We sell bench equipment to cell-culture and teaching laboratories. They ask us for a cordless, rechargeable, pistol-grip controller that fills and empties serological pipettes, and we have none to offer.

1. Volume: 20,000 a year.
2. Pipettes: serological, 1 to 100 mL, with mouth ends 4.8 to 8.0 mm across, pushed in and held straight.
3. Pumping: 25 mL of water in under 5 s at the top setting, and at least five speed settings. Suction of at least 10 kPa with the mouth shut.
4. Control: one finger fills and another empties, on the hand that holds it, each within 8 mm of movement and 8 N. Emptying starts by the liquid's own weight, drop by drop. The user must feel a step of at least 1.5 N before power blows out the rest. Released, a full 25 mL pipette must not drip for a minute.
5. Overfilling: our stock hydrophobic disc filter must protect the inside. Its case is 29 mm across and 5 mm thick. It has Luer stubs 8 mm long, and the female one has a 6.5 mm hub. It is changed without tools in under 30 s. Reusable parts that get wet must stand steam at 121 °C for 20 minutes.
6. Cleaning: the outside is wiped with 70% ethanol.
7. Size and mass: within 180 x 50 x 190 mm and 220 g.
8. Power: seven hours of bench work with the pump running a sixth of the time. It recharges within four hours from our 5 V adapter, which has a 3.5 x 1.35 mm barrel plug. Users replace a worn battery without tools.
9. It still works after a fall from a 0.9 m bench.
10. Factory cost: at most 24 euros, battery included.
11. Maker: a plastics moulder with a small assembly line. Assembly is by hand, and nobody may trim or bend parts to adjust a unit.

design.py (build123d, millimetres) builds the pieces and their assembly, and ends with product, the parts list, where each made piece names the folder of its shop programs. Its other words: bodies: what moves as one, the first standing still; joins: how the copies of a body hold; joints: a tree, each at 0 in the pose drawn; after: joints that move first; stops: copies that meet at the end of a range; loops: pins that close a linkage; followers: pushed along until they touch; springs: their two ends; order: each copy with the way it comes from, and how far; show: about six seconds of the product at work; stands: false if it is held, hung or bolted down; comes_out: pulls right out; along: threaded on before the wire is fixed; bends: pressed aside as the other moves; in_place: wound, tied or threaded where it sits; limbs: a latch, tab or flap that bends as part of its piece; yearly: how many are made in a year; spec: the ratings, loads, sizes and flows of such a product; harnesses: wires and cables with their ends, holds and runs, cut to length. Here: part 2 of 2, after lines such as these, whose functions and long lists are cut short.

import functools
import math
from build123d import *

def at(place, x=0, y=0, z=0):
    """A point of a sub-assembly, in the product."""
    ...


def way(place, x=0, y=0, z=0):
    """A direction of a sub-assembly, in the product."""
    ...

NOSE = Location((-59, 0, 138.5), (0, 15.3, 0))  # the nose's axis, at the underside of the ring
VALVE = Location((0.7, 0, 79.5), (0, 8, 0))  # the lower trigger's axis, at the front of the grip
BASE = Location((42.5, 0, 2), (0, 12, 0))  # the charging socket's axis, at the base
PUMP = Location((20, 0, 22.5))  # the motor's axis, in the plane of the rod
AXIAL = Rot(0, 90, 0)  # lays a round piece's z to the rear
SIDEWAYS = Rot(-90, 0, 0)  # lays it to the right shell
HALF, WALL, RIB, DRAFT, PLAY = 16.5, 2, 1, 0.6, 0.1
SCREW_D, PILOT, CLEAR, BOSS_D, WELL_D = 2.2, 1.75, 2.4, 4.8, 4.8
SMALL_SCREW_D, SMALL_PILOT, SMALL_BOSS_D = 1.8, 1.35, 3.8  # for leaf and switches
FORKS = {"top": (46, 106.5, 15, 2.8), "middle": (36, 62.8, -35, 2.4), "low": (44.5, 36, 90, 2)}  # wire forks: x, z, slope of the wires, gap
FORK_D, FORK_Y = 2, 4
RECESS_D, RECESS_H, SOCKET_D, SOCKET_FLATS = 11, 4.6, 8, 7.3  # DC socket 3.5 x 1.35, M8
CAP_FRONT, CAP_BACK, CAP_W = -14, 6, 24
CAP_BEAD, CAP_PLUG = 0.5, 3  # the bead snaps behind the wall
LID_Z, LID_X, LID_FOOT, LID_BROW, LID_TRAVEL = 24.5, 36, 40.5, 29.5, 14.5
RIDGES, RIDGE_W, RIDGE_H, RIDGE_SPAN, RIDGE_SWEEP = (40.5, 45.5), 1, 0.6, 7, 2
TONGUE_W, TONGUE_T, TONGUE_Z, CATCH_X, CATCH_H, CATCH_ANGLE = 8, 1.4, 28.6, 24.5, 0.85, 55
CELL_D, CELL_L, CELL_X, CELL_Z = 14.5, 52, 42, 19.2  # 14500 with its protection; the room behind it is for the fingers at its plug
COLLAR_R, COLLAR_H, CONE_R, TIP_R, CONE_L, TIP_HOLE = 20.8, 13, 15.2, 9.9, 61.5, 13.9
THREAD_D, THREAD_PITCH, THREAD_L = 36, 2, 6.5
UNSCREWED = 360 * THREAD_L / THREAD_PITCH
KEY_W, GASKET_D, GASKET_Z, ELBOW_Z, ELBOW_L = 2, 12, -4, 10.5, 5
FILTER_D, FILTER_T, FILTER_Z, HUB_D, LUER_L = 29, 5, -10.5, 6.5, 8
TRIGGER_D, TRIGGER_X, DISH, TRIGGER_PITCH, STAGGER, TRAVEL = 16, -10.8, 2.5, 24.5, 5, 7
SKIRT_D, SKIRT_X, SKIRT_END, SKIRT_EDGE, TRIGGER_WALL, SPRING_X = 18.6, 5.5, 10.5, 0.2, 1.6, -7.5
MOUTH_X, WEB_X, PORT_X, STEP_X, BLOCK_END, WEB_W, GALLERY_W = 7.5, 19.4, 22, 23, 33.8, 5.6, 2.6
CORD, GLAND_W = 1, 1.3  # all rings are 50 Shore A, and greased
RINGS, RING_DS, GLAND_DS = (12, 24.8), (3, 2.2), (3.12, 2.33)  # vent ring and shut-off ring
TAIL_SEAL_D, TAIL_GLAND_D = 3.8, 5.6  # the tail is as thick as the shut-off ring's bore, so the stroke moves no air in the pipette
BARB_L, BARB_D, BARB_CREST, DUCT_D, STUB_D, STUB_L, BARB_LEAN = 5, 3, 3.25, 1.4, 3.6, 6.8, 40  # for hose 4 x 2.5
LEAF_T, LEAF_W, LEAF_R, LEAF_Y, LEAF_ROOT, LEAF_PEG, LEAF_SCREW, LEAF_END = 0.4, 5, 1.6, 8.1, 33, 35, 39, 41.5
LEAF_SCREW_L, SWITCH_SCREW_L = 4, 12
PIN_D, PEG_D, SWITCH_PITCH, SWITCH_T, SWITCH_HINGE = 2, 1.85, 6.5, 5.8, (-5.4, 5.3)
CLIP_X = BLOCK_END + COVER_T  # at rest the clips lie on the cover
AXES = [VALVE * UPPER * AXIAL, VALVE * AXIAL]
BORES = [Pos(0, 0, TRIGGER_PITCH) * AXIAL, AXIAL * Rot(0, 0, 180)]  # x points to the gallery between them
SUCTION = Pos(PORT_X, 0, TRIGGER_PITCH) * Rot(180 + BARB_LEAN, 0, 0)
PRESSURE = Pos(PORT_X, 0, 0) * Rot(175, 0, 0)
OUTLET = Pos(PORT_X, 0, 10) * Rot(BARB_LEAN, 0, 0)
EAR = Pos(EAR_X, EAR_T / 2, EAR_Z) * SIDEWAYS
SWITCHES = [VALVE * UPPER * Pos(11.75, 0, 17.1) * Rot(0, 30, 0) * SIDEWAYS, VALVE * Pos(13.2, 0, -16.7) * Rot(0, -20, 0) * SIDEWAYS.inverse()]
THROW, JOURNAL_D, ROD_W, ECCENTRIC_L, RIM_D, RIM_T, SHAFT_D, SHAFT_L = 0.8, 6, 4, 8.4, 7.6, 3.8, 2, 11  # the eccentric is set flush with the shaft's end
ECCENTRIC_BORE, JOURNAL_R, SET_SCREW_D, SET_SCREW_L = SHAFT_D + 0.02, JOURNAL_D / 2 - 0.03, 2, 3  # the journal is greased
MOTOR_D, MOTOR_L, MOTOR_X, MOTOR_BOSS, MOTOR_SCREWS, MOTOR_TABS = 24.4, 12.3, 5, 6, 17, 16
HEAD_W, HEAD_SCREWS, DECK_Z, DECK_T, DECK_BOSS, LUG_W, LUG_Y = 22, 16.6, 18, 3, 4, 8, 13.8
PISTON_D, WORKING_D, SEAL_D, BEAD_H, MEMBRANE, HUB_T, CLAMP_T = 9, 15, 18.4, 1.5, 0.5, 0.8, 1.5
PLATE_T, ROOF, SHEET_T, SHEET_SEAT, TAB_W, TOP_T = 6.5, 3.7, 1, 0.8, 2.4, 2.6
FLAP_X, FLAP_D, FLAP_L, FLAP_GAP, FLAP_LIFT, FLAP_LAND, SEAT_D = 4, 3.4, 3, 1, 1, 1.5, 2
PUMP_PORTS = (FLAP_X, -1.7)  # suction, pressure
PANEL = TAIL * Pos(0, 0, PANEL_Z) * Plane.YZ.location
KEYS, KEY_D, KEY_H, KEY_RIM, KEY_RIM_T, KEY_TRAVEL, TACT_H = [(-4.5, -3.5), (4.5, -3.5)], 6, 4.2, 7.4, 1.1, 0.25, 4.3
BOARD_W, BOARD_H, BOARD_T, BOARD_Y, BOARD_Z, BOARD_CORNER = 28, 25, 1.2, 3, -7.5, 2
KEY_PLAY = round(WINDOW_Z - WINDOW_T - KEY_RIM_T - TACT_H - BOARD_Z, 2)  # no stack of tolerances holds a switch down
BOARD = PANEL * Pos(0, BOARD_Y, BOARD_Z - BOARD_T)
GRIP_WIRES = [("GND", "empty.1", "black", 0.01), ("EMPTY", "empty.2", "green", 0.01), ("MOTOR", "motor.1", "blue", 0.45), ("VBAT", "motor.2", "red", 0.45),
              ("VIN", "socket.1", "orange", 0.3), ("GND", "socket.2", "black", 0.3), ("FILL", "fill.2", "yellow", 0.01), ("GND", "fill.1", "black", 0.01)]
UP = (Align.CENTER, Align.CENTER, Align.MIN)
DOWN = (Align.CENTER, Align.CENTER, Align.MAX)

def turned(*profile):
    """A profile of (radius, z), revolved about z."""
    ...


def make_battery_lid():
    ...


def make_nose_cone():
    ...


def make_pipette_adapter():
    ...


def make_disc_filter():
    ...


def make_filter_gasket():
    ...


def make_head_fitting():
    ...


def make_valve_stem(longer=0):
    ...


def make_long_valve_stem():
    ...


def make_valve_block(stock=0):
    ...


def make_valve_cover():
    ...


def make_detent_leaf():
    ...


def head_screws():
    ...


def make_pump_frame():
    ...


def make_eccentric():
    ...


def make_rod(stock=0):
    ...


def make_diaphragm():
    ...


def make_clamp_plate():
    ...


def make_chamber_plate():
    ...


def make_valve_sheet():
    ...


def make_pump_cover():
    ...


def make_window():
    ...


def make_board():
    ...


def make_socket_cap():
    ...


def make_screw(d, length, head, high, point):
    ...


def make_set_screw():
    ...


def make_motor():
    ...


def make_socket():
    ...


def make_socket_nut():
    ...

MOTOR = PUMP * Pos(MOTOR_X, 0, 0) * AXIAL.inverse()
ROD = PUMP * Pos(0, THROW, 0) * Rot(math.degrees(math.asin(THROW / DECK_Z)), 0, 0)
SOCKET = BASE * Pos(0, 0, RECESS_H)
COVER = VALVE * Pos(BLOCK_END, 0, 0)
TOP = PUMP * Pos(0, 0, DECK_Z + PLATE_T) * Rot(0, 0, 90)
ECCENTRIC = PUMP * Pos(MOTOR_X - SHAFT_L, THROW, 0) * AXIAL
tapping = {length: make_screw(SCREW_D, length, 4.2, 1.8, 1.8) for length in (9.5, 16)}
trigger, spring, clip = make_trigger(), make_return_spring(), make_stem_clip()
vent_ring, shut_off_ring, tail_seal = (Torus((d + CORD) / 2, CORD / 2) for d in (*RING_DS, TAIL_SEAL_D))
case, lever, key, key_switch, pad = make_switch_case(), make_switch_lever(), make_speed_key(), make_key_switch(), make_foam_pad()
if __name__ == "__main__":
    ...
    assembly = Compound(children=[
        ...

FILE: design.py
        NOSE * make_battery_lid(),  # Battery lid-1
        NOSE * Pos(CELL_X, 0, CELL_Z) * AXIAL * Cylinder(CELL_D / 2, CELL_L, align=UP),  # Cell-1
        NOSE * make_head_fitting(),  # Head fitting-1
        NOSE * Pos(0, 0, GASKET_Z) * make_filter_gasket(),  # Filter gasket-1
        NOSE * Pos(0, 0, FILTER_Z) * make_disc_filter(),  # Disc filter-1
        NOSE * Pos(0, 0, WALL - CONE_L) * make_pipette_adapter(),  # Pipette adapter-1
        NOSE * make_nose_cone(),  # Nose cone-1
        VALVE * make_valve_block(),  # Valve block-1
        COVER * make_valve_cover(),  # Valve cover-1
        *[axis * trigger for axis in AXES],  # Trigger
        VALVE * BORES[0] * make_long_valve_stem(),  # Long valve stem-1
        VALVE * BORES[1] * make_valve_stem(),  # Valve stem-1
        *[VALVE * bore * Pos(0, 0, RINGS[0]) * vent_ring for bore in BORES],  # O-ring
        *[VALVE * bore * Pos(0, 0, RINGS[1]) * shut_off_ring for bore in BORES],  # Shut-off O-ring
        *[VALVE * bore * Pos(0, 0, BLOCK_END + GLAND_W / 2) * tail_seal for bore in BORES],  # Tail O-ring
        *[VALVE * bore * Pos(0, 0, CLIP_X) * clip for bore in BORES],  # Stem clip
        *[axis * Pos(0, 0, SPRING_X) * spring for axis in AXES],  # Return spring
        VALVE * Pos(0, -LEAF_Y, 0) * make_detent_leaf(),  # Detent leaf-1
        VALVE * Pos(LEAF_SCREW, LEAF_T - LEAF_Y, 0) * SIDEWAYS * make_screw(SMALL_SCREW_D, LEAF_SCREW_L, 3.2, 1.2, 0.25),  # Leaf screw-1
        *[place * case for place in SWITCHES],  # Microswitch
        *[place * lever for place in SWITCHES],  # Microswitch lever
        *[Pos(at(place, SWITCH_PITCH / 2)) * Pos(0, SWITCH_T / 2, 0) * SIDEWAYS * make_screw(SMALL_SCREW_D, SWITCH_SCREW_L, 3.4, 1.5, 1.45) for place in SWITCHES],  # Switch screw
        VALVE * EAR * tapping[9.5],  # Valve screw-1
        PUMP * make_pump_frame(),  # Pump frame-1
        MOTOR * make_motor(),  # Motor-1
        MOTOR * turned((0, -2.1), (SHAFT_D / 2, -2.1), (SHAFT_D / 2, SHAFT_L - 0.2), (0.8, SHAFT_L), (0, SHAFT_L)),  # Motor shaft-1
        *[MOTOR * Pos(0, s * MOTOR_SCREWS / 2, WALL) * make_screw(2, 4, 4, 1.6, 0.25) for s in (-1, 1)],  # Motor screw
        ECCENTRIC * make_eccentric(),  # Eccentric-1
        ECCENTRIC * Pos(0, SHAFT_D / 2 - THROW + SET_SCREW_L, RIM_T / 2) * SIDEWAYS * make_set_screw(),  # Set screw-1
        ROD * make_rod(),  # Connecting rod-1
        PUMP * Pos(0, 0, DECK_Z) * make_diaphragm(),  # Diaphragm-1
        ROD * Pos(0, 0, DECK_Z + HUB_T) * make_clamp_plate(),  # Clamp plate-1
        ROD * Pos(0, 0, DECK_Z + HUB_T + CLAMP_T) * turned((0, -6.5), (0.6, -6.5), (SCREW_D / 2, -6), (SCREW_D / 2, -0.9), (2, 0), (0, 0)),  # Clamp screw-1
        TOP * Pos(0, 0, -PLATE_T) * make_chamber_plate(),  # Chamber plate-1
        TOP * Pos(0, 0, -SHEET_SEAT - PLAY) * make_valve_sheet(),  # Valve sheet-1
        TOP * make_pump_cover(),  # Pump cover-1
        *[TOP * place * Pos(0, 0, TOP_T) * tapping[16] for place in head_screws()],  # Pump screw
        *[PUMP * Pos(MOTOR_X + MOTOR_L / 2, s * (HALF - WALL), 0) * Rot(s * 90, 0, 0) * pad for s in (-1, 1)],  # Foam pad
        PANEL * make_window(),  # Window-1
        *[PANEL * Pos(x, y, BOARD_Z + TACT_H) * key for x, y in KEYS],  # Speed key
        BOARD * make_board(),  # Board-1
        *[PANEL * Pos(x, y, BOARD_Z) * key_switch for x, y in KEYS],  # Key switch
        *[PANEL * Pos(x, y, BOARD_Z + TACT_H) * Cylinder(1.75, 1.6, align=DOWN) for x, y in KEYS],  # Key switch button
        SOCKET * make_socket(),  # Charging socket-1
        SOCKET * Pos(0, 0, WALL) * make_socket_nut(),  # Socket nut-1
        BASE * make_socket_cap(),  # Socket cap-1
    ])

RED, WHITE = "#b80d14 plastic", "#e4e5e7 plastic"
MOTOR_NAME, SWITCH_NAME = "brushed DC motor of size 300 with a shaft 2 x 11, 3.7 V, 4300 rpm", "lever microswitch 12.8 x 5.8, 1 A"
TACT_NAME, SOCKET_NAME = "SMD tactile switch 6 x 6, 4.3 high, 1.6 N", "panel DC socket 3.5 x 1.35 with M8 nut, 12 V 1 A"
RIGHT, ABOVE, FRONT, OUT = [0, 1, 0], [0, 0, 1], way(VALVE, -1), way(NOSE, z=-1)
STEMS = {1: "Long valve stem-1", 2: "Valve stem-1"}


def made(name, material, finish, **more):
    return {name: {"folder": name.lower().replace(" ", "_"), "material": material, "finish": finish, **more}}


def thread(male, d, pitch, start, end, y=0):
    return {"male": male, "d": d, "pitch": pitch, "from": [0, y, start], "to": [0, y, end]}


def put(copies, source, travel=40):
    return {"put": copies.split(", "), "from": source, "travel": travel}


def slide(name, place, axis, travel, start=0, **more):
    return {"name": name, "type": "slide", "on": "frame", "moves": name, "at": at(place), "axis": axis, "range": [start, travel], **more}


def seals(n):
    """The three rings of a valve, each with what it rubs on."""
    return [[f"O-ring-{n}", "Valve block-1"], [f"Shut-off O-ring-{n}", "Valve block-1"], [f"Tail O-ring-{n}", STEMS[n]]]


def soldered(copy, place, out, row, pitch):
    return {"on": copy, "by": "solder", "at": at(place), "out": out, "row": row, "pitch": pitch}


def hose(name, after, first, second, *run):
    """A hose between two barbs, each given as its copy and the place of its root."""
    ends = {key: {"on": copy, "by": "fitting", "at": at(place), "out": way(place, z=1)} for key, (copy, place) in zip("ab", (first, second))}
    return {"name": name, "after": after, "ends": ends, "runs": [["a", *run, "b"]], "cables": [{"kind": "silicone hose 4x2.5", "d": 4, "from": "a", "to": "b"}]}


product = {
    "name": "Cordless serological pipette controller",
    "yearly": 20000,
    "stands": False,
    "pieces": {
        **made("Left shell", "ABS", WHITE), **made("Right shell", "ABS", WHITE), **made("Battery lid", "ABS", RED),
        **made("Nose cone", "PP", RED, threads=[thread(False, THREAD_D, THREAD_PITCH, -PLAY, WALL - COLLAR_H)]),  # down to the collar's floor, so that the core unscrews
        **made("Head fitting", "acetal (POM)", WHITE, threads=[thread(True, THREAD_D, THREAD_PITCH, WALL, -THREAD_L)]),
        **made("Pipette adapter", "silicone", "white rubber"), **made("Filter gasket", "silicone", "white rubber"),
        **made("Trigger", "PP", RED), **made("Valve stem", "brass C360", "brass"), **made("Long valve stem", "brass C360", "brass"),
        **made("Return spring", "stainless steel 304", "stainless steel"),
        **made("Valve block", "acetal (POM)", "black plastic"), **made("Valve cover", "acetal (POM)", "black plastic"),
        **made("Detent leaf", "stainless spring steel 301", "stainless steel", flexible=True),
        **made("Pump frame", "ABS", "dark grey plastic"), **made("Chamber plate", "ABS", "grey plastic"), **made("Pump cover", "acetal (POM)", "black plastic"),
        **made("Eccentric", "brass C360", "brass"), **made("Connecting rod", "acetal (POM)", WHITE), **made("Clamp plate", "acetal (POM)", WHITE),
        **made("Diaphragm", "silicone", "black rubber"), **made("Valve sheet", "silicone", "white rubber"), **made("Foam pad", "foam", "black foam"),
        **made("Window", "PC", "clear"), **made("Speed key", "ABS", RED), **made("Board", "FR4", "black plastic"), **made("Socket cap", "silicone", "#d2d3d0 rubber"),
        "Housing screw": {"bought": "TAPPING 2.2x9.5"}, "Valve screw": {"bought": "TAPPING 2.2x9.5"}, "Pump screw": {"bought": "TAPPING 2.2x16"}, "Switch screw": {"bought": "TAPPING 1.8x12"},
        "Clamp screw": {"bought": "countersunk screw for plastics 2.2 x 6.5", "material": "stainless steel 304", "finish": "stainless steel", "threads": [thread(True, SCREW_D, -1, -0.9, -6.5)]},
        "Leaf screw": {"bought": "pan head screw for plastics 1.8 x 4", "material": "stainless steel 304", "finish": "stainless steel", "threads": [thread(True, SMALL_SCREW_D, -0.8, 0, -LEAF_SCREW_L)]},
        "Motor screw": {"bought": "ISO7045 M2x4"}, "Set screw": {"bought": "ISO4026 M2x3"},  # set with thread locker
        **{name: {"bought": f"ORING {d}x{CORD}", "material": "rubber NBR 50 Shore A"} for name, d in zip(("O-ring", "Shut-off O-ring", "Tail O-ring"), (*RING_DS, TAIL_SEAL_D))},
        "Stem clip": {"bought": "DIN6799 2.3"},
        "Cell": {"bought": "lithium-ion cell 14500, 3.6 V 700 mAh, with protection board, 10k thermistor and three leads to a JST PH plug", "finish": "blue plastic", "grams": 21},
        "Disc filter": {"bought": "syringe filter 25 mm, hydrophobic PTFE 0.45 um", "material": "PP", "finish": "white plastic", "grams": 2.8},
        "Motor": {"bought": MOTOR_NAME, "material": "steel", "finish": "zinc steel", "grams": 21.6, "threads": [thread(False, 2, 0.4, 0, -3, s * MOTOR_SCREWS / 2) for s in (-1, 1)]},
        "Motor shaft": {"bought": MOTOR_NAME, "material": "steel", "finish": "steel", "grams": 0.24},
        "Microswitch": {"bought": SWITCH_NAME, "material": "pbt", "finish": "black plastic", "grams": 0.5},
        "Microswitch lever": {"bought": SWITCH_NAME, "material": "stainless steel 301", "finish": "stainless steel", "grams": 0.1},
        "Key switch": {"bought": TACT_NAME, "material": "pa6", "finish": "black plastic", "grams": 0.25},
        "Key switch button": {"bought": TACT_NAME, "material": "pom", "finish": "grey plastic", "grams": 0.03},
        "Charging socket": {"bought": SOCKET_NAME, "material": "pa6", "finish": "black plastic", "grams": 1, "threads": [thread(True, SOCKET_D, 0.75, 0, 12)]},
        "Socket nut": {"bought": SOCKET_NAME, "material": "brass", "finish": "nickel", "grams": 0.6, "threads": [thread(False, SOCKET_D, 0.75, 0, 2)]},  # tightened while the housing is open
    },
    "bodies": {
        "frame": ["Left shell-1"],
        **{name: [f"Trigger-{n}", STEMS[n], f"O-ring-{n}", f"Shut-off O-ring-{n}", f"Stem clip-{n}"] for n, name in ((1, "fill"), (2, "empty"))},
        "fill switch": ["Microswitch lever-1"], "empty switch": ["Microswitch lever-2"],
        "crank": ["Motor shaft-1", "Eccentric-1", "Set screw-1"], "rod": ["Connecting rod-1", "Clamp plate-1", "Clamp screw-1"],
        "nose": ["Nose cone-1", "Pipette adapter-1"], "filter": ["Disc filter-1"], "lid": ["Battery lid-1"], "cap": ["Socket cap-1"],
        "slower": ["Speed key-1"], "faster": ["Speed key-2"], "slower switch": ["Key switch button-1"], "faster switch": ["Key switch button-2"],
    },
    "joins": [["Valve cover-1", "Valve block-1", "weld"], ["Filter gasket-1", "Head fitting-1", "press"],
              ["Pipette adapter-1", "Nose cone-1", "press"], ["Foam pad-1", "Left shell-1", "glue"], ["Foam pad-2", "Right shell-1", "glue"],
              *([STEMS[n], f"Trigger-{n}", "press"] for n in (1, 2)), *([f"Key switch-{n}", "Board-1", "solder"] for n in (1, 2))],
    "joints": [
        *(slide(name, axis, way(VALVE, 1), TRAVEL) for name, axis in zip(("fill", "empty"), AXES)),
        *({"name": name, "type": "hinge", "on": "frame", "moves": name, "at": at(place, *SWITCH_HINGE), "axis": way(place, z=-1), "range": [0, 10.5]}
          for name, place in zip(("fill switch", "empty switch"), SWITCHES)),
        {"name": "motor", "type": "hinge", "on": "frame", "moves": "crank", "at": at(PUMP), "axis": [1, 0, 0]},
        {"name": "rod", "type": "hinge", "on": "crank", "moves": "rod", "at": at(ROD), "axis": [1, 0, 0]},
        {"name": "nose", "type": "screw", "on": "frame", "moves": "nose", "at": at(NOSE), "axis": OUT, "pitch": THREAD_PITCH, "range": [0, UNSCREWED], "comes_out": True},
        slide("filter", NOSE, OUT, LUER_L, comes_out=True, after={"nose": UNSCREWED}, holds_by=["Filter gasket-1", "Disc filter-1"]),
        slide("lid", NOSE * Pos(LID_FOOT, 0, LID_Z), way(NOSE, 1), LID_TRAVEL, lifts_off=True, holds_by=["Battery lid-1", "Left shell-1"]),  # hooks hold it down, and it lifts off only when slid back
        slide("cap", BASE, way(BASE, z=-1), RECESS_H, loose=True, holds_by=["Socket cap-1", "Left shell-1"]),
        *(slide(name + part, PANEL * Pos(*place), way(PANEL, z=-1), KEY_TRAVEL, start)
          for name, place in zip(("slower", "faster"), KEYS) for part, start in (("", -KEY_PLAY), (" switch", 0))),
    ],
    "stops": [{"joint": name, "at": end, "between": pair} for n, name in ((1, "fill"), (2, "empty"))
              for end, pair in ((0, [f"Stem clip-{n}", "Valve cover-1"]), (TRAVEL, [f"Trigger-{n}", "Valve block-1"]))],
    "loops": [{"between": ["frame", "rod"], "type": "slot", "at": at(ROD, z=DECK_Z), "axis": [1, 0, 0], "along": ABOVE}],
    "followers": [{"joint": "tongue", "between": ["tongue", "Left shell-1"], "toward": -1},
                  *({"joint": f"{name} switch", "between": [f"Microswitch lever-{n}", f"Trigger-{n}"], "toward": -1} for n, name in ((1, "fill"), (2, "empty"))),
                  *({"joint": f"{name} switch", "between": [f"Key switch button-{n}", f"Speed key-{n}"], "toward": -1} for n, name in ((1, "slower"), (2, "faster")))],
    "springs": [{"copy": f"Return spring-{n}", "from": ["frame", at(axis, z=MOUTH_X)], "to": [name, at(axis, z=SPRING_X)]} for n, name, axis in zip((1, 2), ("fill", "empty"), AXES)],
    "bends": [["Detent leaf-1", "Trigger-2"], ["Diaphragm-1", "Connecting rod-1"], ["Diaphragm-1", "Clamp plate-1"]],  # the diaphragm's hub is clamped to the rod
    "limbs": [{"name": "tongue", "of": "Battery lid-1", "box": [[CATCH_X - 3, -TONGUE_W, TONGUE_Z - 2], [LID_X, TONGUE_W, TONGUE_Z + 1]], "at": at(NOSE, LID_X, z=TONGUE_Z - TONGUE_T / 2),
               "axis": [0, -1, 0], "range": [0, 4.4]},
              *({"name": name, "of": "Valve sheet-1", "box": [[s * FLAP_X - 2, 0.3 - FLAP_L, -1], [s * FLAP_X + 2, 2, 2]], "at": at(TOP, s * FLAP_X, 0.3 - FLAP_L, (s * MEMBRANE - SHEET_SEAT) / 2),
                 "axis": way(TOP, -s), "range": [0, 10]} for name, s in (("inlet flap", 1), ("outlet flap", -1)))],  # the air lifts the flaps
    "order": [
        {"group": "piston", "steps": [{"put": ["Connecting rod-1"]}, *(put(copy, way(ROD, z=1)) for copy in ("Diaphragm-1", "Clamp plate-1", "Clamp screw-1"))]},
        {"group": "pump", "steps": [{"put": ["Pump frame-1"]}, put("@piston", ABOVE), put("Motor-1, Motor shaft-1", [1, 0, 0]), put("Motor screw-1, Motor screw-2", [-1, 0, 0]),
                                    put("Eccentric-1", [-1, 0, 0]), put("Set screw-1", RIGHT), *(put(copy, ABOVE) for copy in ("Chamber plate-1", "Valve sheet-1", "Pump cover-1")),
                                    put("Pump screw-1, Pump screw-2, Pump screw-3, Pump screw-4", ABOVE)]},
        *({"group": f"stem {n}", "steps": [{"put": [STEMS[n]]}, {"put": [f"O-ring-{n}", f"Shut-off O-ring-{n}"], "in_place": "opened"}, put(f"Trigger-{n}", FRONT),
                                           put(f"Return spring-{n}", way(VALVE, 1), 55)]} for n in (1, 2)),
        {"group": "cover", "steps": [{"put": ["Valve cover-1"]}, put("Tail O-ring-1, Tail O-ring-2", FRONT)]},
        {"group": "valve", "steps": [{"put": ["Valve block-1"]}, put("@cover", way(VALVE, 1)), put("@stem 1", FRONT), put("@stem 2", FRONT),
                                     *(put(f"Stem clip-{n}", way(VALVE * bore, -1)) for n, bore in enumerate(BORES, 1))]},
        {"group": "air unit", "steps": [{"put": ["@valve"]}, put("@pump", [0, 0, -1])]},  # joined by their hoses on the bench
        {"group": "board", "steps": [{"put": ["Board-1"]}, *(put(f"Key switch-{n}, Key switch button-{n}", way(PANEL, z=1)) for n in (1, 2))]},
        {"group": "display", "steps": [{"put": ["Window-1"]}, put("Speed key-1, Speed key-2", way(PANEL, z=-1)), put("@board", way(PANEL, z=-1))]},
        {"group": "right half", "steps": [{"put": ["Right shell-1"]}, put("Foam pad-2", [0, -1, 0])]},
        {"put": ["Left shell-1"]},
        *(put(copies, RIGHT) for copies in ("Foam pad-1", "Detent leaf-1", "Leaf screw-1", "Microswitch-1, Microswitch lever-1", "Microswitch-2, Microswitch lever-2",
                                            "Switch screw-1, Switch screw-2", "Charging socket-1, Socket nut-1", "@air unit", "Valve screw-1", "Head fitting-1", "@display", "@right half",
                                            "Housing screw-1, Housing screw-2, Housing screw-3, Housing screw-4")),
        put("Cell-1", way(NOSE, z=1)), {"put": ["Battery lid-1"], "path": [way(NOSE, LID_TRAVEL), way(NOSE, z=30)]},
        put("Filter gasket-1", OUT), put("Disc filter-1", OUT),
        {"group": "nose", "steps": [{"put": ["Nose cone-1"]}, put("Pipette adapter-1", way(NOSE, z=1), 70)]}, put("@nose", OUT),  # it is screwed on
        put("Socket cap-1", way(BASE, z=-1)),
    ],
    "harnesses": [
        hose("Suction hose", "@pump", ("Valve block-1", VALVE * SUCTION * Pos(0, 0, STUB_L)), ("Pump cover-1", TOP * Pos(PUMP_PORTS[0], 0, TOP_T)), 50),
        hose("Pressure hose", "@pump", ("Valve block-1", VALVE * PRESSURE * Pos(0, 0, STUB_L)), ("Pump cover-1", TOP * Pos(PUMP_PORTS[1], 0, TOP_T)), 20.4),
        hose("Nose hose", "Head fitting-1", ("Valve block-1", VALVE * OUTLET * Pos(0, 0, STUB_L)), ("Head fitting-1", NOSE * Pos(ELBOW_L, 0, ELBOW_Z) * AXIAL), 115, [25, -10.5, 108], at(NOSE, 66, -7, 8)),
        {"name": "Grip", "after": "@display",
         "ends": {"board": {"board": "Board-1", "ref": "J1"},
                  "fill": soldered("Microswitch-1", SWITCHES[0] * Pos(-2.54, -4, 0.6), RIGHT, way(SWITCHES[0], 1), 5.08),
                  "empty": soldered("Microswitch-2", SWITCHES[1] * Pos(-2.54, -4, -0.6), RIGHT, way(SWITCHES[1], 1), 5.08),
                  "motor": soldered("Motor-1", MOTOR * Pos(1.2, 0, -MOTOR_L - 1.6), ABOVE, RIGHT, MOTOR_TABS),
                  "socket": soldered("Charging socket-1", SOCKET * Pos(0, 1.3, 17), way(BASE, z=1), RIGHT, 2.6)},
         "holds": {name: {"by": "glue", "on": "Left shell-1", "at": [x, FORK_Y, z], "along": way(Rot(0, -slope, 0), 1)} for name, (x, z, slope, _) in FORKS.items()},
         "runs": [["board", 14, "top"], ["top", 55, [30, 9, 106], [14, 9, 121], "fill"], ["top", 60, at(VALVE, 29, 7.5, TRIGGER_PITCH), at(VALVE, 29, 7), "middle"],
                  ["middle", 39, [21, 9, 59], "empty"], ["middle", 32, [44.5, FORK_Y, 55], "low"], ["low", 17, "motor"], ["low", 15, "socket"]],
         "wires": [[net, f"board.{pin}", to, f"AWG28 {colour}", amps] for pin, (net, to, colour, amps) in enumerate(GRIP_WIRES, 1)]},
        {"name": "Cell", "after": "Cell-1",
         "ends": {"board": {"board": "Board-1", "ref": "BT1"}, "cell": {"on": "Cell-1", "by": "lead", "at": at(NOSE, CELL_X + CELL_L, z=CELL_Z + 2), "out": way(NOSE, 1), "row": RIGHT, "pitch": 1.5}},
         "runs": [["cell", 30, at(NOSE, 103, -8, 23), "board"]],
         "wires": [["VBAT", "cell.1", "board.1", "AWG26 red", 0.5], ["GND", "cell.2", "board.2", "AWG26 black", 0.5], ["TEMP", "cell.3", "board.3", "AWG26 white", 0.01]]},
    ],
    "spec": {
        "size": [158, 43, 168], "grams": 200, "volts": 3.6, "watts": 0.3, "run_hours": 8, "range_c": [10, 40],  # mean power and hours of intermittent use
        "mates": [["Pipette adapter-1", "nose"], ["Disc filter-1", "luer male"], ["Disc filter-1", "luer female"]],
        "wetted": ["Pipette adapter-1", "Nose cone-1", "Disc filter-1"], "meets": ["water", "ethanol", "autoclave"],
        "flows": [{"of": "air", "bar": 0.3, "in": at(NOSE, z=5 - CONE_L), "out": at(TOP, x, z=TOP_T), "open": {name: TRAVEL}, "shut": {name: 0}} for name, x in zip(("fill", "empty"), PUMP_PORTS)],
        "work": [{"drive": name, "by": "finger", "out": f"{name} switch", "travel": 8.5, "newtons": 8} for name in ("fill", "empty")],  # degrees and N mm at the lever
        "loads": [{"on": "Pipette adapter-1", "newtons": 25, "way": way(NOSE, z=1), "at": at(NOSE, z=10 - CONE_L)}],
        "acts": [
            {"act": "pipette in", "mate": "serological pipette", "from": 0, "to": 19, "hold": "Nose cone-1", "by": ["Pipette adapter-1"], "curve": [[0, 0], [2, 0], [14.5, 9], [19, 20]], "source": "usual values"},
            {"act": "key press", "joint": "faster", "from": 0, "to": KEY_TRAVEL, "grip": "Speed key-2", "at": at(PANEL, *KEYS[1], BOARD_Z + TACT_H + KEY_H), "hold": "Left shell-1",
             "by": ["the dome of the bought switch"], "curve": [[0, 0.2], [0.15, 1.6], [0.2, 0.9], [KEY_TRAVEL, 2]], "source": "usual values"},
            {"act": "fill", "joint": "fill", "from": 0, "to": TRAVEL, "grip": "Trigger-1", "at": at(AXES[0], z=TRIGGER_X + DISH), "hold": "Left shell-1",
             "by": ["Return spring-1", *seals(1)], "curve": [[0, 6.5], [TRAVEL, 7.9]], "source": "worked"},
            {"act": "drain, then blow out", "joint": "empty", "from": 0, "to": TRAVEL, "grip": "Trigger-2", "at": at(AXES[1], z=TRIGGER_X + DISH), "hold": "Left shell-1",
             "by": ["Return spring-2", ["Detent leaf-1", "Trigger-2"], *seals(2)], "curve": [[0, 6.5], [3.4, 7.2], [4.2, 9.2], [TRAVEL, 10.3]], "source": "worked"},
            {"act": "pipette out", "mate": "serological pipette", "from": 19, "to": 0, "hold": "Nose cone-1", "by": ["Pipette adapter-1"], "curve": [[19, 17], [14.5, 9], [2, 0], [0, 0]], "source": "usual values"},
            {"act": "unscrew the nose", "joint": "nose", "from": 0, "to": UNSCREWED, "grip": "Nose cone-1", "at": at(NOSE, y=-COLLAR_R, z=-COLLAR_H / 2), "hold": "Left shell-1",
             "by": [["Pipette adapter-1", "Disc filter-1"]], "curve": [[0, 250], [60, 60], [UNSCREWED, 15]], "source": "usual values"},
            {"act": "pull the filter", "joint": "filter", "from": 0, "to": LUER_L, "grip": "Disc filter-1", "at": at(NOSE, y=-FILTER_D / 2, z=FILTER_Z + 2), "hold": "Left shell-1",
             "by": [["Filter gasket-1", "Disc filter-1"]], "curve": [[0, 0], [0.4, 3.5], [4.6, 4], [5.5, 0], [LUER_L, 0]], "source": "worked"},
            {"act": "tighten the nose", "joint": "nose", "from": UNSCREWED, "to": 0, "grip": "Nose cone-1", "at": at(NOSE, y=-COLLAR_R, z=-COLLAR_H / 2), "hold": "Left shell-1",
             "by": [["Pipette adapter-1", "Disc filter-1"]], "curve": [[UNSCREWED, 15], [60, 60], [0, 350]], "source": "usual values"},
            {"act": "uncap the socket", "joint": "cap", "from": 0, "to": RECESS_H, "grip": "Socket cap-1", "at": at(BASE, CAP_FRONT + 3, -CAP_W / 2, -2), "hold": "Left shell-1",
             "by": [["Socket cap-1", "Left shell-1"], ["Socket cap-1", "Right shell-1"]], "curve": [[0, 6], [0.9, 16], [1.6, 5], [CAP_PLUG, 0], [RECESS_H, 0]], "source": "worked"},
            {"act": "slide the battery lid", "joint": "lid", "from": 0, "to": LID_TRAVEL, "grip": "Battery lid-1", "at": at(NOSE, RIDGES[1], z=32.3), "hold": "Left shell-1",
             "by": [["Battery lid-1", "Left shell-1"]], "curve": [[0, 0.2], [0.6, 8], [1, 1.5], [3, 0.2], [LID_TRAVEL, 0.2]], "source": "worked"},
        ],
    },
    "show": [{"light": True, "seconds": 0.4}, {"move": {"faster": KEY_TRAVEL}, "seconds": 0.2}, {"move": {"faster": 0}, "seconds": 0.2},
             {"move": {"fill": TRAVEL}, "seconds": 0.6}, {"move": {"motor": 1440}, "seconds": 1.2, "steady": True}, {"move": {"fill": 0}, "seconds": 0.5},
             {"move": {"empty": 4}, "seconds": 0.9}, {"move": {"empty": TRAVEL}, "seconds": 0.4}, {"move": {"motor": 2880}, "seconds": 1.2, "steady": True}, {"move": {"empty": 0}, "seconds": 0.5}],
}
